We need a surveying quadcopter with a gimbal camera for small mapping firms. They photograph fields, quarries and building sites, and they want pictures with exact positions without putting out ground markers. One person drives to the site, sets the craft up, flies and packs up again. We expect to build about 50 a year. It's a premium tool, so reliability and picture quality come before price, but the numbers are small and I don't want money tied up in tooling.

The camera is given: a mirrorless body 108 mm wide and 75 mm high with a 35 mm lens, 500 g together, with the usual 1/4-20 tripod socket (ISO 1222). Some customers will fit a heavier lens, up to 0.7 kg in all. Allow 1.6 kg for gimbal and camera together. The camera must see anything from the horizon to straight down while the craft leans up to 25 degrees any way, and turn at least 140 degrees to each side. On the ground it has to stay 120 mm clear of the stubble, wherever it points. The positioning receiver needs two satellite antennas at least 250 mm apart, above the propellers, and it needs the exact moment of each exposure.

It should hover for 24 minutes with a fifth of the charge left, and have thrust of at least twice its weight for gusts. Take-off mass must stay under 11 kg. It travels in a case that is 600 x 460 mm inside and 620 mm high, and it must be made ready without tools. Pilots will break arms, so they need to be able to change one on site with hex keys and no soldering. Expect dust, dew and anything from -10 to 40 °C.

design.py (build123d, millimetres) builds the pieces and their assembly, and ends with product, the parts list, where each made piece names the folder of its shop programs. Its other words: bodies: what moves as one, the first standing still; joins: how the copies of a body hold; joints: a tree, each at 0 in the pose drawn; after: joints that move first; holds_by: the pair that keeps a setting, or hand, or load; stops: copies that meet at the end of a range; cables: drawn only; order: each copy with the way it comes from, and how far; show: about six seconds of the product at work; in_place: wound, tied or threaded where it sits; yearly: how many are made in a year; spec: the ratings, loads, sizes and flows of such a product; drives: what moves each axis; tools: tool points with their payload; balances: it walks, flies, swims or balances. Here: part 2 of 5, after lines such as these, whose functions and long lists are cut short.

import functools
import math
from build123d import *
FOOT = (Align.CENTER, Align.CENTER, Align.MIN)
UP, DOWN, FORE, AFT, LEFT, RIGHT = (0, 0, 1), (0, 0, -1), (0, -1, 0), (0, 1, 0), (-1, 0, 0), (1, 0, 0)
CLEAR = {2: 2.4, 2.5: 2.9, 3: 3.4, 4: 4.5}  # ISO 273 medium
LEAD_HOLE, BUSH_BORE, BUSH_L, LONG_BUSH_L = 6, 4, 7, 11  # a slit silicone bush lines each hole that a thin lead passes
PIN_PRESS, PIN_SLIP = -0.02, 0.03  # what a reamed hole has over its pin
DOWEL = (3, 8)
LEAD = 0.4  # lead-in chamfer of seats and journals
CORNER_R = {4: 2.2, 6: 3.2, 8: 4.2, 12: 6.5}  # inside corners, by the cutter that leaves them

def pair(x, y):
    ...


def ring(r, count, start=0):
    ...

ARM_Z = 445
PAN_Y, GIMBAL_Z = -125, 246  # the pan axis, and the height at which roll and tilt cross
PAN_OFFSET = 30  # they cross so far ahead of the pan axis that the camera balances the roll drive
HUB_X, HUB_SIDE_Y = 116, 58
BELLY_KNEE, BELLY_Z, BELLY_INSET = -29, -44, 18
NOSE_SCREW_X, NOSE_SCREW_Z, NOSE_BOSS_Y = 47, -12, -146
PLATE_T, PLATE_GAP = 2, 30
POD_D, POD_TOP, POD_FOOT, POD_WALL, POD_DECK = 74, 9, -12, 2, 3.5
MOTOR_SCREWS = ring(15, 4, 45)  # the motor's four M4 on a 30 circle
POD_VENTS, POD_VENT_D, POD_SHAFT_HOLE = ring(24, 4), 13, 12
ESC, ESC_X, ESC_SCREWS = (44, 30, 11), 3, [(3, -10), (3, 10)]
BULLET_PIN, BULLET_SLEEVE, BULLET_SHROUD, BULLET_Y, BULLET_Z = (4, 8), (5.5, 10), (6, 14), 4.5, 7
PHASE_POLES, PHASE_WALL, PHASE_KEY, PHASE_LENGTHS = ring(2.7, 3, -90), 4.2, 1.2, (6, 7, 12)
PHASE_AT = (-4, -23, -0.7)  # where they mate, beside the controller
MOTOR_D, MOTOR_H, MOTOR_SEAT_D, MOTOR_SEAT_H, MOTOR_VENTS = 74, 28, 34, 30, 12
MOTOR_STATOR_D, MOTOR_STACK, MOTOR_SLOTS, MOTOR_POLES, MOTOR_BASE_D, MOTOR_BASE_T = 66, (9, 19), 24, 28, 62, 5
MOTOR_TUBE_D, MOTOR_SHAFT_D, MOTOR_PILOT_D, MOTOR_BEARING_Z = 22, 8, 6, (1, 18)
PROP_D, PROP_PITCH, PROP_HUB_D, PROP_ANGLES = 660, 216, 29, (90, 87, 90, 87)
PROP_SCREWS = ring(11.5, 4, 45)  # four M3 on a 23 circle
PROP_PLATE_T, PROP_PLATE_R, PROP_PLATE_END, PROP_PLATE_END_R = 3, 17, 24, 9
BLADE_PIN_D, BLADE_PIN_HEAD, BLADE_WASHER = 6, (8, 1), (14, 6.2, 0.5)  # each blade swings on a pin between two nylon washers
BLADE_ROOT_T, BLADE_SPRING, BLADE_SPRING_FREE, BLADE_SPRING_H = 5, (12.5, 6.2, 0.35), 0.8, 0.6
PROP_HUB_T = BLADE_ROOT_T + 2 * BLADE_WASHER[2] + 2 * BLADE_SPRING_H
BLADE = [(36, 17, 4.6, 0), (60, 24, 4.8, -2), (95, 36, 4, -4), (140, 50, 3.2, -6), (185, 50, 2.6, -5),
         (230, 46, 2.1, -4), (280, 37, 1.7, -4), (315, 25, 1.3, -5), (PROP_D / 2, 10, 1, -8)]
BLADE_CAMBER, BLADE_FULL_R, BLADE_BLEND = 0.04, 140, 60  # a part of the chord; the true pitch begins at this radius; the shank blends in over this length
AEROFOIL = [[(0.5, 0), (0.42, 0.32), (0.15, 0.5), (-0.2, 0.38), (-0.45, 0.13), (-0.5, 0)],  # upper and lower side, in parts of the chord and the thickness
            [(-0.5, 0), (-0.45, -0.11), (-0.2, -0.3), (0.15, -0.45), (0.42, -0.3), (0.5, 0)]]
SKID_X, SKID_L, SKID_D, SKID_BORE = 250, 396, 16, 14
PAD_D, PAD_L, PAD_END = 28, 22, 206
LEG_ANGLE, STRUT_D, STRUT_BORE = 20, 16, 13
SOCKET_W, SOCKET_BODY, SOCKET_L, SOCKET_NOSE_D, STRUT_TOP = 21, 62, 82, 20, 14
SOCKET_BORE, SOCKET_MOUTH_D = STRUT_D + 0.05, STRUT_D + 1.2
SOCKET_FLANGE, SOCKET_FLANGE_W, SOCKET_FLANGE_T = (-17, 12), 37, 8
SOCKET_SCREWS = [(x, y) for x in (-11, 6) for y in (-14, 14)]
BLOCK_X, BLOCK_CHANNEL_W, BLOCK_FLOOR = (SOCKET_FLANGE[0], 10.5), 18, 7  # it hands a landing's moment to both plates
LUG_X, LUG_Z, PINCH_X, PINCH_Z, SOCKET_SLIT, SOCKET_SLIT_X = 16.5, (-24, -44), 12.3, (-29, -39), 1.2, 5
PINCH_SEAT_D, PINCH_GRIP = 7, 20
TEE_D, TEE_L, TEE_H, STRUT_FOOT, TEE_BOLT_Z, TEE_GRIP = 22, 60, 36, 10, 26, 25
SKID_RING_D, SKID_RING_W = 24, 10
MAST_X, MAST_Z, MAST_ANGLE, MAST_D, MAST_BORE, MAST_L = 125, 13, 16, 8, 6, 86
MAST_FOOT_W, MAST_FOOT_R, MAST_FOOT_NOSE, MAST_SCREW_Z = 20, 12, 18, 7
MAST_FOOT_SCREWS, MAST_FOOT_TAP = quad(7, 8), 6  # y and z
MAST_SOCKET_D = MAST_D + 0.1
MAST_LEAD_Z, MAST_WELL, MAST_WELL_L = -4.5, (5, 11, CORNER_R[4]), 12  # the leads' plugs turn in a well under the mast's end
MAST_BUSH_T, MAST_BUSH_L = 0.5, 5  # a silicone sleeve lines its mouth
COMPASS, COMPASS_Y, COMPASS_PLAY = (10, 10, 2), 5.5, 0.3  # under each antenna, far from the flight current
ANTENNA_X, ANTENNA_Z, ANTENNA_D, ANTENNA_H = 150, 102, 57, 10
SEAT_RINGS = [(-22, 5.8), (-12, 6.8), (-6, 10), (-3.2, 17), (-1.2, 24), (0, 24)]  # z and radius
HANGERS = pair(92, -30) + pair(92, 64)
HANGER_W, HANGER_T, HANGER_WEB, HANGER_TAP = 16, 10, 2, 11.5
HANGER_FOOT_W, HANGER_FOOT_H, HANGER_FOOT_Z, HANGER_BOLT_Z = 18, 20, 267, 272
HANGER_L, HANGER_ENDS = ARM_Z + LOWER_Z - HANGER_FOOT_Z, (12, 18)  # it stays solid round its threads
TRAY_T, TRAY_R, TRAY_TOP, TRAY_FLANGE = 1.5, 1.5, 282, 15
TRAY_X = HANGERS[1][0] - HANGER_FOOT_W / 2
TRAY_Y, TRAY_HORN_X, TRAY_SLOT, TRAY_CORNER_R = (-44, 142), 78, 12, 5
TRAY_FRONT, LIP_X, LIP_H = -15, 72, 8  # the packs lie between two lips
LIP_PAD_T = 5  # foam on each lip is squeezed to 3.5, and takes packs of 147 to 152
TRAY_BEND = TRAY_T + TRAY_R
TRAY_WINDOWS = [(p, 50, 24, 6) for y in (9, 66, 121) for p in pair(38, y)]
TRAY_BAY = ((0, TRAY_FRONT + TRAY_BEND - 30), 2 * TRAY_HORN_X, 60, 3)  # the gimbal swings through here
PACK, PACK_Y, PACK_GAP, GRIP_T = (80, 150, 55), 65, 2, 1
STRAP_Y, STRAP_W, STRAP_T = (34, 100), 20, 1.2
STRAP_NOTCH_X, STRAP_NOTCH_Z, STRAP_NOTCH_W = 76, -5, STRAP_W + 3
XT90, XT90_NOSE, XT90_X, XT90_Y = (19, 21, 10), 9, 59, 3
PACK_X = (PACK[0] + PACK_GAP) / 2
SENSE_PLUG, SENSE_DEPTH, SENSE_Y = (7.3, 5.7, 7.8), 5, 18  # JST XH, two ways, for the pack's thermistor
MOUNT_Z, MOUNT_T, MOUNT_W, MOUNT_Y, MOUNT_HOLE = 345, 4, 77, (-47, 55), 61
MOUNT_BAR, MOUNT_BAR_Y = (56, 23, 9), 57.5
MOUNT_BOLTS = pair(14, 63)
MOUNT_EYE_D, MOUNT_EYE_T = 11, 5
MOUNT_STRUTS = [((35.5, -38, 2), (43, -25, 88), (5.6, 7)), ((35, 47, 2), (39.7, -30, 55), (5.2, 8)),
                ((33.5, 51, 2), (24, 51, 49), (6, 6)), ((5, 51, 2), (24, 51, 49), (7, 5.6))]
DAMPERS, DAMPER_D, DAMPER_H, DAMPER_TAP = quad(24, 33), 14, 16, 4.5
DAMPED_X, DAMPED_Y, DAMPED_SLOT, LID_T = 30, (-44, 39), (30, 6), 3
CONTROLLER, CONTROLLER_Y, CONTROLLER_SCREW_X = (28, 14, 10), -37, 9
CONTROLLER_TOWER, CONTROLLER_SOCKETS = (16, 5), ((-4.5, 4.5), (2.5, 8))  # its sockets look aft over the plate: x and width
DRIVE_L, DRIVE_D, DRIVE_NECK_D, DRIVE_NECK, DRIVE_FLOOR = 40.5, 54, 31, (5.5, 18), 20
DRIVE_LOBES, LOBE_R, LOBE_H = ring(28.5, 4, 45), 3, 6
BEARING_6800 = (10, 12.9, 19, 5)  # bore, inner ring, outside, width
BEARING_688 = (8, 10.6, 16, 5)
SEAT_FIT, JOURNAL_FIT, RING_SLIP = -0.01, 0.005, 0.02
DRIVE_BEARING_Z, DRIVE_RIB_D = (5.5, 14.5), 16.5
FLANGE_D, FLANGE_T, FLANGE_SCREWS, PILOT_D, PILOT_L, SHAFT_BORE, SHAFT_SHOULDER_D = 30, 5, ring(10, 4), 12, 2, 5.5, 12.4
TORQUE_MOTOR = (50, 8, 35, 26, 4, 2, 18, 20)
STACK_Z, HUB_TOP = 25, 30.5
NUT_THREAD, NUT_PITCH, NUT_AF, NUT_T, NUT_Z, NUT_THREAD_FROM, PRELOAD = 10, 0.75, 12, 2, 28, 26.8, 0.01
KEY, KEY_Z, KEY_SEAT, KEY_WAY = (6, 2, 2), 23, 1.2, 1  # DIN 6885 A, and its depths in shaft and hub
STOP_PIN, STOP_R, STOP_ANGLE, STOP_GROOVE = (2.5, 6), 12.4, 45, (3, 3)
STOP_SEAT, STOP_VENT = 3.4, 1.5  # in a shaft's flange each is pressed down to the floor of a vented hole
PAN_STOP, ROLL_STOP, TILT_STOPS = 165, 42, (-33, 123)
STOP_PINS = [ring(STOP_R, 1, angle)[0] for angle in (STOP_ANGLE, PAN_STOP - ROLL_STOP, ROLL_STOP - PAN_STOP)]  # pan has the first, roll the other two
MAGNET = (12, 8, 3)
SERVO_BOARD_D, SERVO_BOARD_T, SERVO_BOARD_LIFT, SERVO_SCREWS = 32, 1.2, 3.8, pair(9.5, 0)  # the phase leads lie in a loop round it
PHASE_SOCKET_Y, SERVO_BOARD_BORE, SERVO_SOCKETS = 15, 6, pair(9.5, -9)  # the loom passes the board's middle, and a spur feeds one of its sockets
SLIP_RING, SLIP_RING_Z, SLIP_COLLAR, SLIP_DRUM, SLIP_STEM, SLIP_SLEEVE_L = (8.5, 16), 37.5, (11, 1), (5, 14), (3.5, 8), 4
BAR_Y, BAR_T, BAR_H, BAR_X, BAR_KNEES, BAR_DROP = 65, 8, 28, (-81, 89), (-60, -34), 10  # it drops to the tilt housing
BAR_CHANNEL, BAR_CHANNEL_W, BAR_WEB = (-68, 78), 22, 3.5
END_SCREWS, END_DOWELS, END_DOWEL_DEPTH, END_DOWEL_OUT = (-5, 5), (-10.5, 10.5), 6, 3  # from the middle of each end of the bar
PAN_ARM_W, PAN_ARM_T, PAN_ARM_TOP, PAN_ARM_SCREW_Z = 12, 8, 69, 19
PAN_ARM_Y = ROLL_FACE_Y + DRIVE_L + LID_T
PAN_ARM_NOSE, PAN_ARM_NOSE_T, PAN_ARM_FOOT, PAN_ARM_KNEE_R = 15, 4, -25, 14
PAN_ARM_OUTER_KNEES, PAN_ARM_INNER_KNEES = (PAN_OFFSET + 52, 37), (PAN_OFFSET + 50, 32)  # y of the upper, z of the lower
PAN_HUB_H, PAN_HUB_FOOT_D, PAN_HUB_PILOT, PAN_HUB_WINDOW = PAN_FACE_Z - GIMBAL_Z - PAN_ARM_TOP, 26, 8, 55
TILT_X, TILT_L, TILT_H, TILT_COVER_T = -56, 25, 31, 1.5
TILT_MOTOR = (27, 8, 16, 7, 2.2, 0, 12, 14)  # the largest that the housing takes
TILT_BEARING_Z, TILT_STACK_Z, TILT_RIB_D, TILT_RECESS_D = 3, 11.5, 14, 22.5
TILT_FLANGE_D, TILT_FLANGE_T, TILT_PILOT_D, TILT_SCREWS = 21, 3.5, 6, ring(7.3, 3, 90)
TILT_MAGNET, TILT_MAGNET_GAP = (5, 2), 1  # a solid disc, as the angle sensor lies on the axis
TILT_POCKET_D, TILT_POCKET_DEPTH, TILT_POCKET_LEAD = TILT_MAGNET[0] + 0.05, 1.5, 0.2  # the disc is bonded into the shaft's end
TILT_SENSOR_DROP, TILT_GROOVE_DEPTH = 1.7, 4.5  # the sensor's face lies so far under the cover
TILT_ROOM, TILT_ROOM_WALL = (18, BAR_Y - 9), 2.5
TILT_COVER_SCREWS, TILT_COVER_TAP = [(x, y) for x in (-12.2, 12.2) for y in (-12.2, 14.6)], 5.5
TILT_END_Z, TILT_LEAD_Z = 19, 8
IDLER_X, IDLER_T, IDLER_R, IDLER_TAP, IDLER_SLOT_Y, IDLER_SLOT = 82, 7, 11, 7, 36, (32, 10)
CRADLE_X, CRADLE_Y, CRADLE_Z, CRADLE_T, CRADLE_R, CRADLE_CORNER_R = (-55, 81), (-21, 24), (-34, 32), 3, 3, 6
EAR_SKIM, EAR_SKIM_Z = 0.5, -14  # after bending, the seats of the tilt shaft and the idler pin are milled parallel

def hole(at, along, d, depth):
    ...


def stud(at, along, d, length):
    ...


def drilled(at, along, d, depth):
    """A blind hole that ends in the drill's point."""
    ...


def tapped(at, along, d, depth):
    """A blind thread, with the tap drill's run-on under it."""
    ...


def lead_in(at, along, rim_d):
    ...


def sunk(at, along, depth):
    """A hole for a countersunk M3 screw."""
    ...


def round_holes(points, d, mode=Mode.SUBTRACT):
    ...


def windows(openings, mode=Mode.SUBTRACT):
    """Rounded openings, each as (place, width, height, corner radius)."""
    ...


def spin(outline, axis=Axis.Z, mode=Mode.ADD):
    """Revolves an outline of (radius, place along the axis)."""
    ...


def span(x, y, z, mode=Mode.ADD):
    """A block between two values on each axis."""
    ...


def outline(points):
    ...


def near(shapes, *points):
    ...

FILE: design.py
def make_propeller_plate():
    with BuildPart() as plate:
        with BuildSketch():
            lean = math.asin((PROP_PLATE_R - PROP_PLATE_END_R) / PROP_PLATE_END)
            Circle(PROP_PLATE_R)
            for s in (1, -1):
                with Locations((s * PROP_PLATE_END, 0)):
                    Circle(PROP_PLATE_END_R)
                flank = [(s * PROP_PLATE_R * math.sin(lean), PROP_PLATE_R * math.cos(lean)),
                         (s * (PROP_PLATE_END + PROP_PLATE_END_R * math.sin(lean)), PROP_PLATE_END_R * math.cos(lean))]
                outline(flank + [(x, -y) for x, y in flank[::-1]])
            round_holes([(0, 0)], MOTOR_PILOT_D + 0.2)
            round_holes(PROP_SCREWS, CLEAR[3])
            round_holes(pair(PROP_PLATE_END, 0), BLADE_PIN_D + PIN_SLIP)
        extrude(amount=PROP_PLATE_T)
    return plate.part


def make_propeller_hub():
    with BuildPart() as hub:
        Cylinder(PROP_HUB_D / 2, PROP_HUB_T, align=FOOT)
        hole((0, 0, 0), UP, PROP_HUB_BORE, PROP_HUB_T)
        for x, y in PROP_SCREWS:
            hole((x, y, 0), UP, CLEAR[3], PROP_HUB_T)
    return hub.part


PROP_HUB_BORE, PROP_GRIP = MOTOR_PILOT_D + PIN_SLIP, 2 * PROP_PLATE_T + PROP_HUB_T
BLADE_PIN_END = PROP_GRIP  # its screw seats on it, so that the springs alone set the friction
BLADE_PIN_OUTSIDE = [(BLADE_PIN_D / 2 - 0.3, BLADE_PIN_END), (BLADE_PIN_D / 2, BLADE_PIN_END - 0.3), (BLADE_PIN_D / 2, 0), (BLADE_PIN_HEAD[0] / 2, 0)]


def make_blade_pin():
    """Its head lies under z = 0; it is tapped M4 right through."""
    with BuildPart() as pin:
        spin([(2, BLADE_PIN_END), *BLADE_PIN_OUTSIDE, (BLADE_PIN_HEAD[0] / 2, -BLADE_PIN_HEAD[1]), (2, -BLADE_PIN_HEAD[1])])
    return pin.part


def make_blade_spring():
    """As it is fitted; its outer edge stands on z = 0."""
    outside, bore, t = BLADE_SPRING
    with BuildPart() as spring:
        spin([(outside / 2, 0), (outside / 2, t), (bore / 2, BLADE_SPRING_H), (bore / 2, BLADE_SPRING_H - t)])
    return spring.part


def make_propeller(hand):
    """One folding blade, about its pivot. hand 1 turns anticlockwise seen from above, and -1 clockwise; two rotors of each, so that the torques cancel."""
    sections, shank = [], BLADE[0][0] - PROP_PLATE_END
    for r, chord, thick, lead in BLADE:
        share = min((r - BLADE[0][0]) / BLADE_BLEND, 1)
        twist = share * math.atan(PROP_PITCH / (2 * math.pi * max(r, BLADE_FULL_R)))
        middle = (r - PROP_PLATE_END, lead, BLADE_ROOT_T / 2 + lead * twist + (r - BLADE[0][0]) / 130)
        aerofoil = [Spline(*[(x * chord, y * thick + share * BLADE_CAMBER * chord * (0.5 - 4 * x * x)) for x, y in side]) for side in AEROFOIL]
        sections.append(Plane(middle, x_dir=(0, math.cos(twist), math.sin(twist)), z_dir=RIGHT) * Face(Wire(aerofoil)))
    with BuildPart() as blade:
        loft(sections)
        with BuildSketch():
            Circle(PROP_PLATE_END_R)
            with Locations((shank / 2, 0)):
                Rectangle(shank, 2 * PROP_PLATE_END_R)
            round_holes([(0, 0)], BLADE_PIN_D + 0.05)
        extrude(amount=BLADE_ROOT_T)
        if hand < 0:
            mirror(about=Plane.XZ, mode=Mode.REPLACE)
    return blade.part


def make_motor_base():
    with BuildPart() as base:
        with BuildSketch():
            Circle(MOTOR_BASE_D / 2)
            round_holes(POD_VENTS, POD_VENT_D - 2)
            round_holes(MOTOR_SCREWS, 4)
        extrude(amount=MOTOR_BASE_T)
        top = MOTOR_BEARING_Z[1] + BEARING_688[3]
        Cylinder(MOTOR_TUBE_D / 2, top, align=FOOT)
        hole((0, 0, 0), UP, BEARING_688[2] - 2, top)
        hole((0, 0, MOTOR_BEARING_Z[0] + BEARING_688[3]), DOWN, BEARING_688[2], top)
        hole((0, 0, MOTOR_BEARING_Z[1]), UP, BEARING_688[2], top)
    return base.part


def make_motor_windings():
    low, high = MOTOR_STACK
    with BuildPart() as stator:
        spin([(MOTOR_TUBE_D / 2, low), (21, low), (22, low - 3), (MOTOR_STATOR_D / 2 - 2, low - 3), (MOTOR_STATOR_D / 2 - 1, low), (MOTOR_STATOR_D / 2, low),
              (MOTOR_STATOR_D / 2, high), (MOTOR_STATOR_D / 2 - 1, high), (MOTOR_STATOR_D / 2 - 2, high + 3),
              (22, high + 3), (21, high), (MOTOR_TUBE_D / 2, high)])
        with PolarLocations(MOTOR_STATOR_D / 2 - 4, MOTOR_SLOTS):
            Box(14, 1.5, 2 * MOTOR_H, mode=Mode.SUBTRACT)
    return stator.part


def make_motor_bell():
    r, under = MOTOR_D / 2, MOTOR_H - 2.5
    with BuildPart() as bell:
        spin([(0, 0.5), (MOTOR_SHAFT_D / 2 - 0.02, 0.5), (MOTOR_SHAFT_D / 2 - 0.02, MOTOR_BEARING_Z[1] + BEARING_688[3] + 0.1),
              (BEARING_688[1] / 2, MOTOR_BEARING_Z[1] + BEARING_688[3] + 0.1), (BEARING_688[1] / 2, 24),
              (16, 24), (17, under), (r - 1.5, under), (r - 1.5, 0.8), (r, 0.8),
              (r, MOTOR_H - 1.5), (r - 1.5, MOTOR_H), (MOTOR_SEAT_D / 2 + 2, MOTOR_H), (MOTOR_SEAT_D / 2, MOTOR_SEAT_H), (MOTOR_PILOT_D / 2, MOTOR_SEAT_H),
              (MOTOR_PILOT_D / 2, MOTOR_SEAT_H + 9.5), (MOTOR_PILOT_D / 2 - 0.5, MOTOR_SEAT_H + 10), (0, MOTOR_SEAT_H + 10)])
        with Locations((0, 0, sum(MOTOR_STACK) / 2)):
            with PolarLocations(r - 2.3, MOTOR_POLES):
                Box(2.4, 6, MOTOR_STACK[1] - MOTOR_STACK[0])
        with BuildSketch(Plane.XY.offset(under - 0.5)):
            with PolarLocations(r - 4, MOTOR_VENTS, 15):
                RectangleRounded(14, 10, 2.5)
        extrude(amount=4, mode=Mode.SUBTRACT)
        for x, y in PROP_SCREWS:
            hole((x, y, MOTOR_SEAT_H), DOWN, 3, 6)
    return bell.part


def bullet_hole(at, along):
    hole(at, along, BULLET_PIN[0] - 0.04, BULLET_PIN[1] + 0.5)


def phase_section(inset):
    with BuildSketch() as section:
        outline(PHASE_POLES)
        offset(amount=PHASE_WALL - inset)
        with Locations((0, PHASE_POLES[0][1] - PHASE_WALL)):
            Rectangle(4 * PHASE_WALL, 2 * (PHASE_KEY + inset), mode=Mode.SUBTRACT)
    return section.sketch


def make_speed_controller():
    with BuildPart() as case:
        with BuildSketch():
            RectangleRounded(*ESC[:2], 3)
        extrude(amount=ESC[2])
        with Locations((0, 0, ESC[2])):
            with GridLocations(1, 4, 1, 6):
                Box(ESC[0] - 10, 2, 3, mode=Mode.SUBTRACT)
        for x, y in ESC_SCREWS:
            hole((x - ESC_X, y, 0), UP, 3, 5.5)
        bullet_hole((-ESC[0] / 2, BULLET_Y, BULLET_Z), RIGHT)
        stud((-ESC[0] / 2, -BULLET_Y, BULLET_Z), LEFT, *BULLET_PIN)
        chamfer(case.edges().sort_by(Axis.X)[0], LEAD)
        x, y, z = Vector(PHASE_AT) - Vector(ESC_X, 0, POD_FOOT)
        span((x - PHASE_LENGTHS[0], x), (y, -ESC[1] / 2), (z - PHASE_WALL, ESC[2]))
        mating = Plane.YZ.shift_origin((0, y, z)).offset(x)
        extrude(mating * phase_section(0), -PHASE_LENGTHS[0])
        extrude(mating * phase_section(1), PHASE_LENGTHS[1])
    return case.part


def make_phase_plug():
    """It mates at x = 0, and grips the socket's nose."""
    with BuildPart() as plug:
        extrude(Plane.YZ * phase_section(0), PHASE_LENGTHS[2])
        extrude(Plane.YZ * phase_section(1.02), PHASE_LENGTHS[1], mode=Mode.SUBTRACT)
    return plug.part


def make_bullet_socket():
    with BuildPart() as socket:
        stud((0, 0, 0), UP, *BULLET_SHROUD)
        bullet_hole((0, 0, 0), UP)
    return socket.part


def make_bullet_plug():
    """Its sleeve stands on z = 0, and its pin points down."""
    with BuildPart() as plug:
        stud((0, 0, 0), DOWN, *BULLET_PIN)
        chamfer(plug.edges().sort_by(Axis.Z)[0], LEAD)
        stud((0, 0, 0), UP, *BULLET_SLEEVE)
    return plug.part


# ---- Landing gear: z runs up along the strut, x outward
LEG_LEVEL = Rot(0, LEG_ANGLE, 0)  # the hub's axes as the leg sees them


def leg_point(x, y, z):
    return (LEG_LEVEL * Pos(x, y, z)).position


def make_leg_block():
    """It stands on the lower plate, over the socket; the antenna's lead passes in its channel."""
    with BuildPart() as block:
        with BuildSketch(Plane.YZ.offset(BLOCK_X[0])):
            with Locations((0, PLATE_GAP / 2)):
                Rectangle(SOCKET_FLANGE_W, PLATE_GAP)
            windows([((0, BLOCK_FLOOR + PLATE_GAP / 2), BLOCK_CHANNEL_W, PLATE_GAP, CORNER_R[12])])
        extrude(amount=BLOCK_X[1] - BLOCK_X[0])
        for x, y in SOCKET_SCREWS:
            hole((x, y, 0), UP, CLEAR[4], PLATE_GAP)
    return block.part


def make_leg_socket():
    r = SOCKET_W / 2
    flange = [leg_point(x, 0, z) for x, z in ((SOCKET_FLANGE[0], -SOCKET_FLANGE_T), (SOCKET_FLANGE[0], 0),
                                              (SOCKET_FLANGE[1], 0), (SOCKET_FLANGE[1], -SOCKET_FLANGE_T))]
    flange = [(p.X, p.Z) for p in flange]
    with BuildPart() as socket:
        with BuildSketch(Plane.XZ) as side:
            lug = [(r, LUG_Z[0] + 6), (LUG_X, LUG_Z[0]), (LUG_X, LUG_Z[1]), (r, LUG_Z[1] - 6)]
            outline([*flange[:3], (r, -8), *lug, (r, -SOCKET_BODY), (-r, -SOCKET_BODY)])
            fillet(near(side.vertices(), *lug[::3]), CORNER_R[12])
            fillet(near(side.vertices(), *lug[1:3]), 3)
        extrude(amount=r, both=True)
        with BuildSketch(Plane.XZ):
            outline(flange)
        extrude(amount=SOCKET_FLANGE_W / 2, both=True)
        stud((0, 0, -SOCKET_L), UP, SOCKET_NOSE_D, SOCKET_L - SOCKET_BODY)
        hole((0, 0, -STRUT_TOP), DOWN, SOCKET_BORE, SOCKET_L)
        lead_in((0, 0, -SOCKET_L), UP, SOCKET_MOUTH_D)
        span((SOCKET_SLIT_X, 2 * LUG_X), (-SOCKET_SLIT / 2, SOCKET_SLIT / 2), (-SOCKET_L, 5), Mode.SUBTRACT)
        for z in PINCH_Z:
            hole((PINCH_X, -SOCKET_W, z), AFT, CLEAR[3], 2 * SOCKET_W)
            for s in (1, -1):
                hole((PINCH_X, s * PINCH_GRIP / 2, z), (0, s, 0), PINCH_SEAT_D, r)
        for x, y in SOCKET_SCREWS:
            hole(leg_point(x, y, 0), leg_point(*DOWN), 4, SOCKET_FLANGE_T)
    return socket.part


def make_skid_tee():
    with BuildPart() as tee:
        stud((0, -TEE_L / 2, 0), AFT, TEE_D, TEE_L)
        chamfer(tee.edges().filter_by(GeomType.CIRCLE), 1)
        Cylinder(TEE_D / 2 - 0.5, TEE_H, align=FOOT)
        chamfer(tee.edges().sort_by(Axis.Z)[-1], 1)
        with BuildSketch(Plane.YZ):  # webs against the skid's rocking
            outline([(-TEE_L / 2 + 4, TEE_D / 2 - 2), (TEE_L / 2 - 4, TEE_D / 2 - 2), (TEE_D / 2 - 2, TEE_BOLT_Z - 5), (2 - TEE_D / 2, TEE_BOLT_Z - 5)])
        extrude(amount=2, both=True)
        stud((0, -TEE_GRIP / 2, TEE_BOLT_Z), AFT, 8, TEE_GRIP)
        hole((0, -TEE_L / 2, 0), AFT, SKID_D + 0.3, TEE_L)
        hole((0, 0, STRUT_FOOT), UP, STRUT_D + 0.3, TEE_H)
        hole((0, -TEE_D, TEE_BOLT_Z), AFT, CLEAR[3], 2 * TEE_D)
    return tee.part


def make_skid_pad():
    with BuildPart() as pad:
        Cylinder(PAD_D / 2, PAD_L, align=FOOT)
        fillet(pad.edges().filter_by(GeomType.CIRCLE), 5.5)
        hole((0, 0, 0), UP, SKID_D - 0.4, PAD_L - PAD_END + SKID_L / 2)
    return pad.part


def make_skid_ring():
    with BuildPart() as bumper:
        Cylinder(SKID_RING_D / 2, SKID_RING_W, align=FOOT)
        fillet(bumper.edges().filter_by(GeomType.CIRCLE), 2)
        hole((0, 0, 0), UP, SKID_D - 0.4, SKID_RING_W)
    return bumper.part


# ---- Antennas
MAST_WAY = Vector(UP).rotate(Axis.Y, MAST_ANGLE)
MAST_BACK = HUB_X - MAST_X


def make_mast_foot():
    with BuildPart() as foot:
        with BuildSketch(Plane.XZ) as side:
            Circle(MAST_FOOT_R)
            with Locations((MAST_BACK / 2, 0)):
                Rectangle(-MAST_BACK, 2 * MAST_FOOT_R)
            with Locations(Rot(0, 0, -MAST_ANGLE) * Pos(0, MAST_FOOT_NOSE / 2)):
                Rectangle(MAST_D + 4, MAST_FOOT_NOSE)
            with Locations((MAST_BACK - MAST_FOOT_R, 0)):
                Rectangle(2 * MAST_FOOT_R, 4 * MAST_FOOT_R, mode=Mode.SUBTRACT)
            fillet(near(side.vertices(), (-3, MAST_FOOT_R), (8.5, 8.5)), CORNER_R[6])
        extrude(amount=MAST_FOOT_W / 2, both=True)
        drilled(MAST_WAY * MAST_FOOT_NOSE, -MAST_WAY, MAST_SOCKET_D, MAST_FOOT_NOSE)
        with BuildSketch(Plane.YZ.offset(MAST_BACK)):
            windows([((0, MAST_LEAD_Z), *MAST_WELL)], Mode.ADD)
        extrude(amount=MAST_WELL_L, mode=Mode.SUBTRACT)
        hole(MAST_WAY * MAST_SCREW_Z + Vector(0, -MAST_FOOT_W / 2, 0), AFT, 3, MAST_FOOT_W)
        for y, z in MAST_FOOT_SCREWS:
            tapped((MAST_BACK, y, z), RIGHT, 3, MAST_FOOT_TAP)
    return foot.part


def make_mast_bush():
    """As it is before the well squeezes it."""
    w, h, r = MAST_WELL
    with BuildPart() as sleeve:
        with BuildSketch(Plane.YZ):
            RectangleRounded(w + 0.2, h + 0.2, r + 0.1)
            offset(amount=-0.1 - MAST_BUSH_T, mode=Mode.SUBTRACT)
        extrude(amount=MAST_BUSH_L)
    return sleeve.part


def make_antenna_seat():
    foot = Vector(MAST_X - ANTENNA_X, 0, MAST_Z - ANTENNA_Z)
    with BuildPart() as seat:
        for z, r in SEAT_RINGS:
            with BuildSketch(Plane.XY.offset(z)):
                with Locations((min(foot.X + (z - foot.Z) * MAST_WAY.X / MAST_WAY.Z, 0), 0)):
                    Circle(r)
        loft(ruled=True)
        hole(foot + MAST_WAY * MAST_L, -MAST_WAY, MAST_D + 0.3, 30)
        hole(foot + MAST_WAY * MAST_L, MAST_WAY, MAST_BORE, 10)
        with Locations((0, COMPASS_Y, -COMPASS[2] - COMPASS_PLAY)):
            Box(*[size + 2 * COMPASS_PLAY for size in COMPASS], align=FOOT, mode=Mode.SUBTRACT)
    return seat.part


def make_antenna():
    r = ANTENNA_D / 2
    with BuildPart() as antenna:
        with BuildSketch(Plane.XZ):
            with BuildLine():
                Polyline((0, ANTENNA_H), (0, 0), (SEAT_RINGS[-1][1], 0), (r, 2.5), (r, 5.5))
                Spline((r, 5.5), (r - 9, ANTENNA_H - 1.3), (0, ANTENNA_H), tangents=[(-1, 1), (-1, 0)])
            make_face()
        revolve(axis=Axis.Z)
    return antenna.part


# ---- Battery cage
def make_cage_hanger():
    with BuildPart() as hanger:
        with BuildSketch(Plane.XZ) as front:
            edge = [(HANGER_FOOT_W / 2, 0), (HANGER_FOOT_W / 2, HANGER_FOOT_H), (HANGER_W / 2, HANGER_FOOT_H + 2), (HANGER_W / 2, HANGER_L)]
            outline(edge + [(-x, z) for x, z in edge[::-1]])
            fillet(near(front.vertices(), *pair(*edge[2])), CORNER_R[8])
            chamfer(near(front.vertices(), *pair(*edge[0])), 1.5)
        extrude(amount=HANGER_T / 2, both=True)
        with BuildSketch(Plane.XZ.offset(-HANGER_T / 2)):  # lightened from behind
            with Locations((0, (HANGER_ENDS[0] + HANGER_L - HANGER_ENDS[1]) / 2)):
                RectangleRounded(HANGER_W - 2 * HANGER_WEB, HANGER_L - sum(HANGER_ENDS), CORNER_R[8])
        extrude(amount=HANGER_T - HANGER_WEB, mode=Mode.SUBTRACT)
        tapped((0, 0, HANGER_L), DOWN, 4, HANGER_TAP)
        hole((-HANGER_FOOT_W / 2, 0, HANGER_BOLT_Z - HANGER_FOOT_Z), RIGHT, 4, HANGER_FOOT_W)
    return hanger.part


def channel(x, z, t, r, way):
    """The section of a sheet that is bent to a U: its back at z[0], its legs to z[1], x outside."""
    with BuildSketch() as section:
        for inset, radius, mode in ((0, r + t, Mode.ADD), (t, r, Mode.SUBTRACT)):
            with Locations((sum(x) / 2, z[1])):
                RectangleRounded(x[1] - x[0] - 2 * inset, 2 * (abs(z[1] - z[0]) - inset), radius, mode=mode)
        with Locations((sum(x) / 2, z[1] + way * 100)):
            Rectangle(400, 200, mode=Mode.SUBTRACT)
    return section.sketch


def flanged_tray():
    """The tray without its lips."""
    with BuildPart() as tray:
        extrude(Plane.XZ.offset(-TRAY_Y[1]) * channel((-TRAY_X, TRAY_X), (0, -TRAY_FLANGE), TRAY_T, TRAY_R, -1), TRAY_Y[1] - TRAY_Y[0], dir=FORE)
        fillet(tray.edges().filter_by(Axis.X).group_by(Axis.Z)[0], TRAY_CORNER_R)
        with BuildSketch():
            windows([TRAY_BAY, *TRAY_WINDOWS], Mode.ADD)
        extrude(amount=-TRAY_T, mode=Mode.SUBTRACT)
        for s in (1, -1):
            for y in STRAP_Y:
                span((s * STRAP_NOTCH_X, s * TRAY_X), (y - STRAP_NOTCH_W / 2, y + STRAP_NOTCH_W / 2), (STRAP_NOTCH_Z, 0), Mode.SUBTRACT)
        with BuildSketch(Plane.YZ):  # the tray slides in these to set the centre of mass
            with Locations(*[(y, HANGER_BOLT_Z - TRAY_TOP) for x, y in HANGERS[::2]]):
                SlotCenterToCenter(TRAY_SLOT, CLEAR[4])
        extrude(amount=TRAY_X, both=True, mode=Mode.SUBTRACT)
    return tray.part


LIP_FEET = (TRAY_FRONT + TRAY_BEND, TRAY_Y[1])


def make_battery_tray():
    with BuildPart() as tray:
        extrude(Plane.YZ * channel((TRAY_FRONT, TRAY_Y[1] + TRAY_BEND), (-TRAY_T, LIP_H - TRAY_T), TRAY_T, TRAY_R, 1), LIP_X, both=True)
        span((-LIP_X, LIP_X), LIP_FEET, (-TRAY_T, 0), Mode.SUBTRACT)
        add(flanged_tray())
    return tray.part


def make_grip_pad():
    with BuildPart() as pad:
        with BuildSketch():
            RectangleRounded(2 * LIP_X, STRAP_W, 4)
        extrude(amount=GRIP_T)
    return pad.part


def make_lip_pad():
    """Foam tape as it sticks on a lip at y = 0, before the packs squeeze it."""
    with BuildPart() as pad:
        span((-LIP_X, LIP_X), (0, LIP_PAD_T), (TRAY_R, LIP_H - TRAY_T))
    return pad.part


def make_battery():
    with BuildPart() as pack:
        Box(*PACK, align=FOOT)
        fillet(pack.edges(), 2)
        with Locations((0, SENSE_Y - PACK_Y, PACK[2] - SENSE_DEPTH)):
            Box(SENSE_PLUG[0] - 0.04, SENSE_PLUG[1] - 0.04, SENSE_DEPTH, align=FOOT, mode=Mode.SUBTRACT)
    return pack.part


def make_sense_plug():
    with BuildPart() as plug:
        Box(*SENSE_PLUG, align=FOOT)
        chamfer(plug.edges().group_by(Axis.Z)[0], LEAD)
    return plug.part


def make_strap():
    width, height = 2 * PACK[0] + PACK_GAP, PACK[2] + GRIP_T + TRAY_T
    with BuildPart() as strap:
        with BuildSketch(Plane.XZ):
            with Locations((0, height / 2)):
                RectangleRounded(width + 2 * STRAP_T, height + 2 * STRAP_T, 2 + STRAP_T)
                RectangleRounded(width, height, 2, mode=Mode.SUBTRACT)
        extrude(amount=STRAP_W / 2, both=True)
    return strap.part


def make_xt_half(size, nose):
    """Half of a keyed XT connector that mates at x = 0: with a positive nose the socket, behind it; else the plug, which slides over that nose."""
    length, w, h = size
    with BuildPart() as half:
        with BuildSketch(Plane.YZ):
            outline([(-w / 2, 0), (w / 2 - 2, 0), (w / 2, 2), (w / 2, h - 2), (w / 2 - 2, h), (-w / 2, h)])
        extrude(amount=-length if nose > 0 else length)
        with BuildSketch(Plane.YZ):
            wall = 1 if nose > 0 else 1.02  # the plug grips the nose
            outline([(wall - w / 2, wall), (w / 2 - 2.5, wall), (w / 2 - wall, 2.5),
                     (w / 2 - wall, h - 2.5), (w / 2 - 2.5, h - wall), (wall - w / 2, h - wall)])
        extrude(amount=abs(nose), mode=Mode.ADD if nose > 0 else Mode.SUBTRACT)
    return half.part


def make_battery_socket():
    """The pack's terminal bar has a socket at each end, so that one kind of pack fits on either side."""
    reach = XT90_X - PACK_X
    with BuildPart() as bar:
        with PolarLocations(reach, 2):
            add(make_xt_half((reach, *XT90[1:]), XT90_NOSE))
    return bar.part

# ---- Gimbal mount
def make_gimbal_mount():
    eye_z = ARM_Z + NOSE_SCREW_Z - MOUNT_Z
    bar_z = ARM_Z + BELLY_Z - MOUNT_Z - MOUNT_BAR[2]
    with BuildPart() as mount:
        with BuildSketch():
            with Locations((0, sum(MOUNT_Y) / 2)):
                RectangleRounded(MOUNT_W, MOUNT_Y[1] - MOUNT_Y[0], 4)
            Circle(MOUNT_HOLE / 2, mode=Mode.SUBTRACT)
        extrude(amount=MOUNT_T)
        with BuildSketch(Plane.XY.offset(bar_z)):
            with Locations((0, MOUNT_BAR_Y)):
                RectangleRounded(*MOUNT_BAR[:2], 3)
        extrude(amount=MOUNT_BAR[2])
        for s in (1, -1):
            for foot, head, section in MOUNT_STRUTS:
                for x, y, z in (foot, head):
                    with BuildSketch(Plane.XY.offset(z)):
                        with Locations((s * x, y)):
                            Rectangle(*section)
                loft(ruled=True)
            stud((s * NOSE_SCREW_X, NOSE_BOSS_Y - PAN_Y, eye_z), FORE, MOUNT_EYE_D, MOUNT_EYE_T)
            hole((s * NOSE_SCREW_X, NOSE_BOSS_Y - PAN_Y - MOUNT_EYE_T, eye_z), FORE, 8.4, 6)
            hole((s * NOSE_SCREW_X, NOSE_BOSS_Y - PAN_Y, eye_z), FORE, CLEAR[4], MOUNT_EYE_T)
        for x, y in DAMPERS:
            hole((x, y, 0), UP, CLEAR[3], MOUNT_T)
        for x, y in MOUNT_BOLTS:
            hole((x, y, bar_z), UP, CLEAR[3], MOUNT_BAR[2])
    return mount.part


def make_damper():
    r = DAMPER_D / 2
    with BuildPart() as damper:
        with BuildSketch(Plane.XZ):
            with BuildLine():
                Polyline((r - 1, DAMPER_H - 1.5), (r - 1, DAMPER_H), (0, DAMPER_H), (0, 0), (r - 1, 0), (r - 1, 1.5))
                ThreePointArc((r - 1, 1.5), (r + 0.5, DAMPER_H / 2), (r - 1, DAMPER_H - 1.5))
            make_face()
        revolve(axis=Axis.Z)
        hole((0, 0, 0), UP, 3, DAMPER_TAP)
        hole((0, 0, DAMPER_H), DOWN, 3, DAMPER_TAP)
    return damper.part


def lid_holes(middle, spur):
    round_holes([(0, 0)], middle)
    round_holes([spur], LEAD_HOLE)
    round_holes(DRIVE_LOBES, CLEAR[2.5])
    round_holes(SERVO_SCREWS, 2)


def make_damped_plate():
    with BuildPart() as plate:
        with BuildSketch():
            with Locations((0, sum(DAMPED_Y) / 2)):
                RectangleRounded(2 * DAMPED_X, DAMPED_Y[1] - DAMPED_Y[0], 6)
            lid_holes(SLIP_RING[0] + 0.2, SERVO_SOCKETS[0])
            round_holes(DAMPERS + pair(CONTROLLER_SCREW_X, CONTROLLER_Y), CLEAR[3])
            with Locations((0, DAMPERS[0][1])):
                SlotOverall(*DAMPED_SLOT, mode=Mode.SUBTRACT)
        extrude(amount=LID_T)
    return plate.part


def make_gimbal_controller():
    with BuildPart() as box:
        Box(*CONTROLLER, align=FOOT)
        fillet(box.edges().filter_by(Axis.Z), 2)
        (w, depth), front, level = CONTROLLER_TOWER, -CONTROLLER[1] / 2, CONTROLLER[2] + LID_T + 3
        span((-w / 2, w / 2), (front - depth, front), (2, level + 3))
        for x, width in CONTROLLER_SOCKETS:
            span((x - width / 2, x + width / 2), (front - 1, front), (level - 2, level + 2), Mode.SUBTRACT)
        for x, y in pair(CONTROLLER_SCREW_X, 0):
            hole((x, y, CONTROLLER[2]), DOWN, 3, 6)
    return box.part


# ---- Pan and roll drives, which share their pieces
LOBE_REACH = math.hypot(*DRIVE_LOBES[0]) + LOBE_R
HOUSING_OUTSIDE = [
    (DRIVE_NECK_D / 2 - LEAD, DRIVE_NECK[0]), (DRIVE_NECK_D / 2, DRIVE_NECK[0] + LEAD), (DRIVE_NECK_D / 2, DRIVE_NECK[1]),
    (DRIVE_D / 2 - 1, DRIVE_NECK[1]), (DRIVE_D / 2, DRIVE_NECK[1] + 1),
    (DRIVE_D / 2, DRIVE_L - LOBE_H)]
SEAT_R = (BEARING_6800[2] + SEAT_FIT) / 2
HOUSING_CUP = [
    (TORQUE_MOTOR[0] / 2 + 0.03 + LEAD, DRIVE_L), (TORQUE_MOTOR[0] / 2 + 0.03, DRIVE_L - LEAD), (TORQUE_MOTOR[0] / 2 + 0.03, STACK_Z),
    (TORQUE_MOTOR[0] / 2 - 0.7, STACK_Z), (TORQUE_MOTOR[0] / 2 - 0.7, DRIVE_FLOOR),
    (SEAT_R + LEAD, DRIVE_FLOOR), (SEAT_R, DRIVE_FLOOR - LEAD), (SEAT_R, DRIVE_BEARING_Z[1]), (DRIVE_RIB_D / 2, DRIVE_BEARING_Z[1])]
HOUSING_NOSE = [(DRIVE_RIB_D / 2, DRIVE_BEARING_Z[0] + BEARING_6800[3]), (SEAT_R, DRIVE_BEARING_Z[0] + BEARING_6800[3]),
                (SEAT_R, DRIVE_NECK[0] + LEAD), (SEAT_R + LEAD, DRIVE_NECK[0])]


def lobed_plan():
    with BuildSketch() as plan:
        Circle(DRIVE_D / 2)
        with Locations(*DRIVE_LOBES):
            Circle(LOBE_R)
        fillet(plan.vertices().filter_by(lambda v: abs(Vector(v.X, v.Y).length - DRIVE_D / 2) < 0.01 and abs(v.Y) > 1), CORNER_R[8])
    return plan.sketch


def stop_groove(z, middle, travel, depth):
    """Cuts the groove in which a stop pin swings by travel to each side of middle."""
    half = travel - math.degrees((STOP_GROOVE[0] - STOP_PIN[0]) / 2 / STOP_R)
    with BuildSketch(Plane.XY.offset(z)) as groove:
        with BuildLine(mode=Mode.PRIVATE) as path:
            CenterArc((0, 0), STOP_R, middle - half, 2 * half)
        SlotArc(path.wire(), STOP_GROOVE[0])
    extrude(groove.sketch, depth, dir=UP, mode=Mode.SUBTRACT)


def make_drive_housing():
    with BuildPart() as housing:
        spin([*HOUSING_OUTSIDE, (DRIVE_D / 2, DRIVE_L), (0, DRIVE_L), (0, DRIVE_NECK[0])])
        extrude(Pos(0, 0, DRIVE_L - LOBE_H) * lobed_plan(), LOBE_H)
        spin([(0, DRIVE_L), *HOUSING_CUP, *HOUSING_NOSE, (0, DRIVE_NECK[0])], mode=Mode.SUBTRACT)
        for x, y in DRIVE_LOBES:
            tapped((x, y, DRIVE_L), DOWN, 2.5, LOBE_H)
        stop_groove(DRIVE_NECK[0], STOP_ANGLE, PAN_STOP, STOP_GROOVE[1])
    return housing.part


JOURNAL_R = (BEARING_6800[0] - RING_SLIP) / 2
SHAFT_END, KEY_FLOOR = HUB_TOP + MAGNET[2], BEARING_6800[0] / 2 - KEY_SEAT
SHAFT_PILOT = [(PILOT_D / 2 - LEAD, -PILOT_L), (PILOT_D / 2 - 0.02, LEAD - PILOT_L), (PILOT_D / 2 - 0.02, 0), (FLANGE_D / 2 - LEAD, 0), (FLANGE_D / 2, LEAD)]
SHAFT_OUTSIDE = [
    (FLANGE_D / 2, FLANGE_T), (SHAFT_SHOULDER_D / 2, FLANGE_T), (SHAFT_SHOULDER_D / 2, DRIVE_BEARING_Z[0]),
    (JOURNAL_R, DRIVE_BEARING_Z[0]), (JOURNAL_R, HUB_TOP - LEAD), (JOURNAL_R - LEAD, HUB_TOP),
    (MAGNET[1] / 2 - 0.03, HUB_TOP), (MAGNET[1] / 2 - 0.03, SHAFT_END - 0.3), (MAGNET[1] / 2 - 0.33, SHAFT_END)]
KEY_PLACE = Location(Plane((KEY_FLOOR, 0, KEY_Z), x_dir=UP, z_dir=RIGHT))


def make_key():
    with BuildPart() as key:
        with BuildSketch():
            SlotOverall(*KEY[:2])
        extrude(amount=KEY[2])
    return key.part


def make_drive_shaft():
    with BuildPart() as shaft:
        spin([(SHAFT_BORE / 2, -PILOT_L), *SHAFT_PILOT, *SHAFT_OUTSIDE, (SHAFT_BORE / 2 + 0.3, SHAFT_END), (SHAFT_BORE / 2, SHAFT_END - 0.3)])
        for x, y in FLANGE_SCREWS:
            hole((x, y, 0), UP, 3, FLANGE_T)
        for x, y in STOP_PINS:
            drilled((x, y, FLANGE_T), DOWN, STOP_PIN[0] + PIN_PRESS, STOP_SEAT)
            hole((x, y, 0), UP, STOP_VENT, FLANGE_T)
        add(KEY_PLACE * make_key(), mode=Mode.SUBTRACT)
    return shaft.part


SPACER_Z, SLIP_BORE = DRIVE_BEARING_Z[0] + BEARING_6800[3], BEARING_6800[0] + 0.02
SPACER_L = DRIVE_BEARING_Z[1] - SPACER_Z - PRELOAD
SPACER_BELT_D, SPACER_NOSE = DRIVE_RIB_D - 0.4, 0.6  # its belt centres it in the housing's rib until the shaft is in; only its noses touch the bearings
SPACER_END = [(SHAFT_SHOULDER_D / 2, 0), (SHAFT_SHOULDER_D / 2, SPACER_NOSE), (SPACER_BELT_D / 2 - LEAD, SPACER_NOSE), (SPACER_BELT_D / 2, SPACER_NOSE + LEAD)]


def make_bearing_spacer():
    half = [(SLIP_BORE / 2, LEAD), (SLIP_BORE / 2 + LEAD, 0), *SPACER_END]
    with BuildPart() as spacer:
        spin(half + [(r, SPACER_L - z) for r, z in half[::-1]])
    return spacer.part


HUB_FOOT, HUB_NOSE_D = DRIVE_BEARING_Z[1] + BEARING_6800[3], 14
ROTOR_Z, ROTOR_SEAT_R = STACK_Z - TORQUE_MOTOR[5], TORQUE_MOTOR[3] / 2 - 0.02
HUB_NOSE = [(HUB_NOSE_D / 2, HUB_FOOT), (HUB_NOSE_D / 2, ROTOR_Z - 2), (ROTOR_SEAT_R + 1.5, ROTOR_Z - 2)]
HUB_OUTSIDE = [(ROTOR_SEAT_R + 1.5, ROTOR_Z), (ROTOR_SEAT_R, ROTOR_Z), (ROTOR_SEAT_R, HUB_TOP - LEAD), (ROTOR_SEAT_R - LEAD, HUB_TOP)]
HUB_RECESS = [(0.75 * NUT_AF, HUB_TOP), (0.75 * NUT_AF, NUT_Z)]  # room for the nut's socket
HUB_KEY_TO = BEARING_6800[0] / 2 + KEY_WAY


def make_rotor_hub():
    with BuildPart() as hub:
        spin([(SLIP_BORE / 2, HUB_FOOT + LEAD), (SLIP_BORE / 2 + LEAD, HUB_FOOT), *HUB_NOSE, *HUB_OUTSIDE, *HUB_RECESS, (SLIP_BORE / 2, NUT_Z)])
        span((0, HUB_KEY_TO), (-KEY[1] / 2, KEY[1] / 2), (HUB_FOOT, NUT_Z), Mode.SUBTRACT)
    return hub.part


def make_roll_lid():
    with BuildPart() as lid:
        with BuildSketch():
            add(lobed_plan())
            lid_holes(LEAD_HOLE, SERVO_SOCKETS[1])
        extrude(amount=LID_T)
        for s in (1, -1):
            sunk((0, s * PAN_ARM_SCREW_Z, 0), UP, LID_T)
    return lid.part


def make_stator(motor):
    d, stack, gap_d, bore, winding, overhang, slots, poles = motor
    with BuildPart() as stator:
        out, inside = d / 2 - 0.03 * d - 0.1, gap_d / 2 + 0.026 * d
        spin([(gap_d / 2, 0), (inside, 0), (inside + 0.6, -winding), (out - 0.6, -winding), (out, 0), (d / 2, 0),
              (d / 2, stack), (out, stack), (out - 0.6, stack + winding), (inside + 0.6, stack + winding), (inside, stack), (gap_d / 2, stack)])
        with PolarLocations(gap_d / 2, slots):
            Box(0.048 * d, 0.024 * d, 4 * stack, mode=Mode.SUBTRACT)
        for z in (-winding, stack + winding):
            with Locations((0, 0, z)):
                with PolarLocations((out + inside) / 2, slots):
                    Box(out - inside + 1, 0.016 * d, 1.5 * winding, mode=Mode.SUBTRACT)
    return stator.part


def make_rotor(motor):
    d, stack, gap_d, bore, winding, overhang, slots, poles = motor
    with BuildPart() as rotor:
        r = gap_d / 2 - 0.012 * d
        spin([(bore / 2, -overhang), (r, -overhang), (r, stack + overhang), (bore / 2, stack + overhang)])
        with PolarLocations(r, poles):
            Box(r - bore / 2, 0.5, 4 * stack, mode=Mode.SUBTRACT)
    return rotor.part


def make_ring(d, bore, height):
    with BuildPart() as plain:
        spin([(bore / 2, 0), (d / 2, 0), (d / 2, height), (bore / 2, height)])
    return plain.part


def raceway(bearing, play=0):
    """The rim of the inner ring, with the groove in which the balls run."""
    r, middle = bearing[1] / 2 + play, bearing[3] / 2
    return [(r, middle - 0.7), (r - 0.3, middle - 0.4), (r - 0.3, middle + 0.4), (r, middle + 0.7)]


def make_inner_ring(bearing):
    bore, d, _, w = bearing
    with BuildPart() as inner:
        spin([(bore / 2, 0), (d / 2, 0), *raceway(bearing), (d / 2, w), (bore / 2, w)])
    return inner.part


def make_outer_ring(bearing):
    """With the balls, the cage and the shields."""
    bore, inner, d, w = bearing
    with BuildPart() as outer:
        race = d / 2 - (inner - bore) / 2
        spin([(race, 0), (d / 2, 0), (d / 2, w), (race, w), (race, w - 0.3), (inner / 2 + 0.05, w - 0.3),
              *raceway(bearing, 0.05)[::-1], (inner / 2 + 0.05, 0.3), (race, 0.3)])
    return outer.part


def make_servo_board():
    """Its posts stand on z = 0; the angle sensors face the magnet, and the loom passes between them."""
    under = -SERVO_BOARD_LIFT - SERVO_BOARD_T
    with BuildPart() as board:
        stud((0, 0, under), UP, SERVO_BOARD_D, SERVO_BOARD_T)
        for x, y in SERVO_SCREWS:
            stud((x, y, 0), DOWN, 4.5, SERVO_BOARD_LIFT)
            hole((x, y, under), UP, 2.2, -under)
        for s in (1, -1):
            span((-1.5, 1.5), (s * 4, s * 7), (under - 1, under))
        span((-3, 3), (-13, -7), (-SERVO_BOARD_LIFT, 1.2 - SERVO_BOARD_LIFT))
        span((-3, 3), (10, PHASE_SOCKET_Y), (-SERVO_BOARD_LIFT, -0.6))  # the motor's socket
        for x, y in SERVO_SOCKETS:
            stud((x, y, -SERVO_BOARD_LIFT), UP, BUSH_BORE, SERVO_BOARD_LIFT / 2)
        hole((0, 0, under), UP, SERVO_BOARD_BORE, SERVO_BOARD_T)
    return board.part


def make_slip_ring():
    """The capsule with its brushes; its collar lies on the damped plate."""
    with BuildPart() as capsule:
        stud((0, 0, SLIP_RING_Z), UP, *SLIP_RING)
        chamfer(capsule.edges().filter_by(GeomType.CIRCLE), LEAD)
        stud((0, 0, DRIVE_L + LID_T), UP, *SLIP_COLLAR)
        hole((0, 0, SLIP_RING_Z), UP, SLIP_DRUM[0] + 0.1, SLIP_DRUM[1] + 0.1)
    return capsule.part


def make_slip_rotor():
    with BuildPart() as rotor:
        stud((0, 0, SLIP_RING_Z), UP, *SLIP_DRUM)
        stud((0, 0, SLIP_RING_Z), DOWN, *SLIP_STEM)
        chamfer(rotor.edges().sort_by(Axis.Z)[0], LEAD)
    return rotor.part


# ---- Gimbal links
PAN_HUB_OUTSIDE = [
    (PAN_HUB_PILOT / 2 - LEAD, -PILOT_L), (PAN_HUB_PILOT / 2 - 0.02, LEAD - PILOT_L), (PAN_HUB_PILOT / 2 - 0.02, 0),
    (PAN_HUB_FOOT_D / 2, 0), (FLANGE_D / 2, 5), (FLANGE_D / 2, PAN_HUB_H)]
PAN_HUB_INSIDE = [(PILOT_D / 2 + LEAD, PAN_HUB_H), (PILOT_D / 2, PAN_HUB_H - LEAD), (PILOT_D / 2, 1)]
PAN_HUB_SCREWS = FLANGE_SCREWS[1::2]
PAN_HUB_WAY, PAN_HUB_WINDOW_Z = Vector(RIGHT).rotate(Axis.Z, PAN_HUB_WINDOW), 4.2


def make_pan_hub():
    with BuildPart() as hub:
        spin([(0, -PILOT_L), *PAN_HUB_OUTSIDE, *PAN_HUB_INSIDE, (0, PAN_HUB_INSIDE[-1][1])])
        for x, y in PAN_HUB_SCREWS:
            hole((x, y, 0), UP, CLEAR[3], PAN_HUB_H)
        hole((0, 0, PAN_HUB_WINDOW_Z), PAN_HUB_WAY, LEAD_HOLE, FLANGE_D)
    return hub.part


def make_pan_arm():
    """It is thin under the hub, where the load hangs balanced and the camera's finder swings by."""
    back, chin = PAN_ARM_Y + PAN_ARM_T, PAN_ARM_TOP - PAN_ARM_NOSE_T
    nose, heel = PAN_OFFSET - PAN_ARM_NOSE, PAN_OFFSET + PAN_ARM_NOSE
    outer = [(PAN_ARM_OUTER_KNEES[0], PAN_ARM_TOP), (back, PAN_ARM_OUTER_KNEES[1])]
    inner = [(PAN_ARM_Y, PAN_ARM_INNER_KNEES[1]), (PAN_ARM_INNER_KNEES[0], PAN_ARM_TOP - PAN_ARM_T), (heel + 8, PAN_ARM_TOP - PAN_ARM_T), (heel, chin)]
    ends = [(nose, chin), (back, PAN_ARM_FOOT)]
    with BuildPart() as arm:
        with BuildSketch(Plane.YZ) as side:
            outline([ends[0], (nose, PAN_ARM_TOP), *outer, ends[1], (PAN_ARM_Y, PAN_ARM_FOOT), *inner])
            fillet(near(side.vertices(), *outer), PAN_ARM_KNEE_R)
            fillet(near(side.vertices(), *inner), CORNER_R[12])
            fillet(near(side.vertices(), *ends), 1.5)
        extrude(amount=PAN_ARM_W / 2, both=True)
        hole((0, PAN_OFFSET, PAN_ARM_TOP), DOWN, PAN_HUB_PILOT, PAN_ARM_NOSE_T)
        lead_in((0, PAN_OFFSET, PAN_ARM_TOP), DOWN, PAN_HUB_PILOT + 2 * LEAD)
        for x, y in PAN_HUB_SCREWS:
            sunk((x, PAN_OFFSET + y, chin), UP, PAN_ARM_NOSE_T)
        hole((0, PAN_ARM_Y, 0), AFT, LEAD_HOLE, PAN_ARM_T)
        for s in (1, -1):
            hole((0, PAN_ARM_Y, s * PAN_ARM_SCREW_Z), AFT, 3, PAN_ARM_T)
    return arm.part


BAR_FLANGE_SCREWS = ring(math.hypot(*FLANGE_SCREWS[0]), 4, 45)
BAR_ENDS = [(TILT_X - TILT_END_Z, -BAR_DROP), (IDLER_X + IDLER_T / 2, 0)]
BAR_END_SCREWS, BAR_END_DOWELS = ([(x, middle + z) for x, middle in BAR_ENDS for z in row] for row in (END_SCREWS, END_DOWELS))


def drooping(ends, height):
    """The outline of a band that follows the yoke bar."""
    middle = [(ends[0], -BAR_DROP), (BAR_KNEES[0], -BAR_DROP), (BAR_KNEES[1], 0), (ends[1], 0)]
    return [(x, z + s * height / 2) for s in (-1, 1) for x, z in middle[::-s]]


def make_yoke_bar():
    """Its front face lies on y = 0."""
    with BuildPart() as bar:
        with BuildSketch(Plane.XZ) as front:
            outline(drooping(BAR_X, BAR_H))
            fillet(front.vertices().filter_by_position(Axis.X, *BAR_KNEES), CORNER_R[12])
        extrude(amount=-BAR_T)
        with BuildSketch(Plane.XZ) as trough:
            outline(drooping(BAR_CHANNEL, BAR_CHANNEL_W))
            fillet(trough.vertices(), CORNER_R[8])
        extrude(amount=BAR_WEB - BAR_T, mode=Mode.SUBTRACT)
        hole((0, 0, 0), AFT, PILOT_D, BAR_T)
        lead_in((0, BAR_T, 0), FORE, PILOT_D + 2 * LEAD)
        for x, z in BAR_FLANGE_SCREWS + BAR_END_SCREWS:
            hole((x, 0, z), AFT, CLEAR[3], BAR_T)
        for x, z in BAR_END_DOWELS:
            hole((x, 0, z), AFT, DOWEL[0] + PIN_SLIP, BAR_T)
    return bar.part


def tilt_flanks(wall=0):
    """Where the tilt housing begins and ends to droop, on its upper and then its lower flank."""
    upper, lower = ([(s * (TILT_H / 2 - wall), TILT_ROOM[0]), (s * (BAR_H / 2 - wall) - BAR_DROP, TILT_ROOM[1])] for s in (1, -1))
    return upper, lower[::-1]


def tilt_plan():
    """The tilt housing seen along its axis: x runs up, and y aft to the yoke bar."""
    upper, lower = tilt_flanks()
    with BuildSketch() as plan:
        outline([*pair(TILT_H / 2, -TILT_H / 2), *upper, (upper[1][0], BAR_Y), (lower[0][0], BAR_Y), *lower])
        fillet(near(plan.vertices(), *upper, *lower), CORNER_R[12])
        fillet(plan.vertices().group_by(Axis.Y)[0], 3.3)
    return plan.sketch


TILT_SEAT_D, TILT_JOURNAL_R = BEARING_688[2] + SEAT_FIT, (BEARING_688[0] - RING_SLIP) / 2
# diameter, from z, to z
TILT_BORES = [
    (TILT_RECESS_D, 0, TILT_BEARING_Z), (TILT_SEAT_D, TILT_BEARING_Z, TILT_BEARING_Z + BEARING_688[3]),
    (TILT_RIB_D, TILT_BEARING_Z + BEARING_688[3], TILT_STACK_Z - 2.7),
    (TILT_MOTOR[0] - 1.2, TILT_STACK_Z - 2.7, TILT_STACK_Z), (TILT_MOTOR[0] + 0.05, TILT_STACK_Z, TILT_L)]
TILT_ROOM_FLOOR, TILT_NOTCH_W, TILT_NOTCH_DEPTH = 2, 9, 4
TILT_STOP_AT = ring(STOP_R, 1, 90 + sum(TILT_STOPS) / 2)[0]
TILT_END_SCREWS, TILT_END_DOWELS = ([(x - BAR_DROP, BAR_Y, TILT_END_Z) for x in row] for row in (END_SCREWS, END_DOWELS))
TILT_LEAD_AT = (-BAR_DROP, BAR_Y, TILT_LEAD_Z)


def make_tilt_housing():
    with BuildPart() as housing:
        extrude(tilt_plan(), TILT_L)
        for d, start, end in TILT_BORES:
            hole((0, 0, start), UP, d, end - start)
        lead_in((0, 0, TILT_BEARING_Z), UP, TILT_SEAT_D + 2 * LEAD)
        lead_in((0, 0, TILT_L), DOWN, TILT_BORES[-1][0] + 2 * LEAD)
        with BuildSketch(Plane.XY.offset(TILT_ROOM_FLOOR)) as room:  # for the plugs and the loops of their leads
            outline(sum(tilt_flanks(TILT_ROOM_WALL), []))
            fillet(room.vertices(), CORNER_R[8])
        extrude(amount=TILT_L, mode=Mode.SUBTRACT)
        span((-TILT_NOTCH_W / 2, TILT_NOTCH_W / 2), (0, TILT_ROOM[0] + 1), (TILT_L - TILT_NOTCH_DEPTH, TILT_L), Mode.SUBTRACT)
        for x, y in TILT_COVER_SCREWS:
            tapped((x, y, TILT_L), DOWN, 2.5, TILT_COVER_TAP)
        for mouth in TILT_END_SCREWS:
            hole(mouth, FORE, 3, BAR_Y - TILT_ROOM[1] + 1)
        for mouth in TILT_END_DOWELS:
            drilled(mouth, FORE, DOWEL[0] + PIN_PRESS, END_DOWEL_DEPTH)
        hole(TILT_LEAD_AT, FORE, LEAD_HOLE, BAR_Y - TILT_ROOM[1])
        stop_groove(0, 90, (TILT_STOPS[1] - TILT_STOPS[0]) / 2, TILT_GROOVE_DEPTH)
    return housing.part


def make_tilt_cover():
    with BuildPart() as cover:
        with BuildSketch():
            add(tilt_plan())
            round_holes(TILT_COVER_SCREWS, CLEAR[2.5])
        extrude(amount=TILT_COVER_T)
    return cover.part


EAR_FACES = (CRADLE_X[0] + EAR_SKIM, CRADLE_X[1] - CRADLE_T + EAR_SKIM)
EAR_T, TILT_FACE = CRADLE_T - EAR_SKIM, TILT_X - EAR_FACES[0]
TILT_MAGNET_Z = TILT_L - TILT_SENSOR_DROP - TILT_MAGNET_GAP - TILT_MAGNET[1]
TILT_SHAFT_END = TILT_MAGNET_Z + TILT_POCKET_DEPTH
TILT_SHAFT_PILOT = [(TILT_PILOT_D / 2 - LEAD, TILT_FACE - PILOT_L), (TILT_PILOT_D / 2 - 0.02, TILT_FACE - PILOT_L + LEAD),
                    (TILT_PILOT_D / 2 - 0.02, TILT_FACE), (TILT_FLANGE_D / 2, TILT_FACE)]
TILT_SHAFT_OUTSIDE = [
    (TILT_FLANGE_D / 2, TILT_FACE + TILT_FLANGE_T), (5, TILT_FACE + TILT_FLANGE_T), (5, TILT_BEARING_Z),
    (TILT_JOURNAL_R, TILT_BEARING_Z), (TILT_JOURNAL_R, TILT_STACK_Z - 0.2), (TILT_JOURNAL_R - 0.2, TILT_STACK_Z),
    (TILT_MOTOR[3] / 2 - 0.02, TILT_STACK_Z), (TILT_MOTOR[3] / 2 - 0.02, TILT_SHAFT_END - 0.3), (TILT_MOTOR[3] / 2 - 0.32, TILT_SHAFT_END)]


def make_tilt_shaft():
    with BuildPart() as shaft:
        spin([(0, TILT_SHAFT_PILOT[0][1]), *TILT_SHAFT_PILOT, *TILT_SHAFT_OUTSIDE, (0, TILT_SHAFT_END)])
        hole((0, 0, TILT_SHAFT_END), DOWN, TILT_POCKET_D, TILT_POCKET_DEPTH)
        lead_in((0, 0, TILT_SHAFT_END), DOWN, TILT_POCKET_D + 2 * TILT_POCKET_LEAD)
        for x, y in TILT_SCREWS:
            hole((x, y, TILT_FACE), UP, 3, TILT_FLANGE_T)
    return shaft.part


def make_tilt_magnet():
    with BuildPart() as magnet:
        stud((0, 0, 0), UP, *TILT_MAGNET)
    return magnet.part


TILT_SOCKET_Y, TILT_SOCKET_Z = 28, -2.7
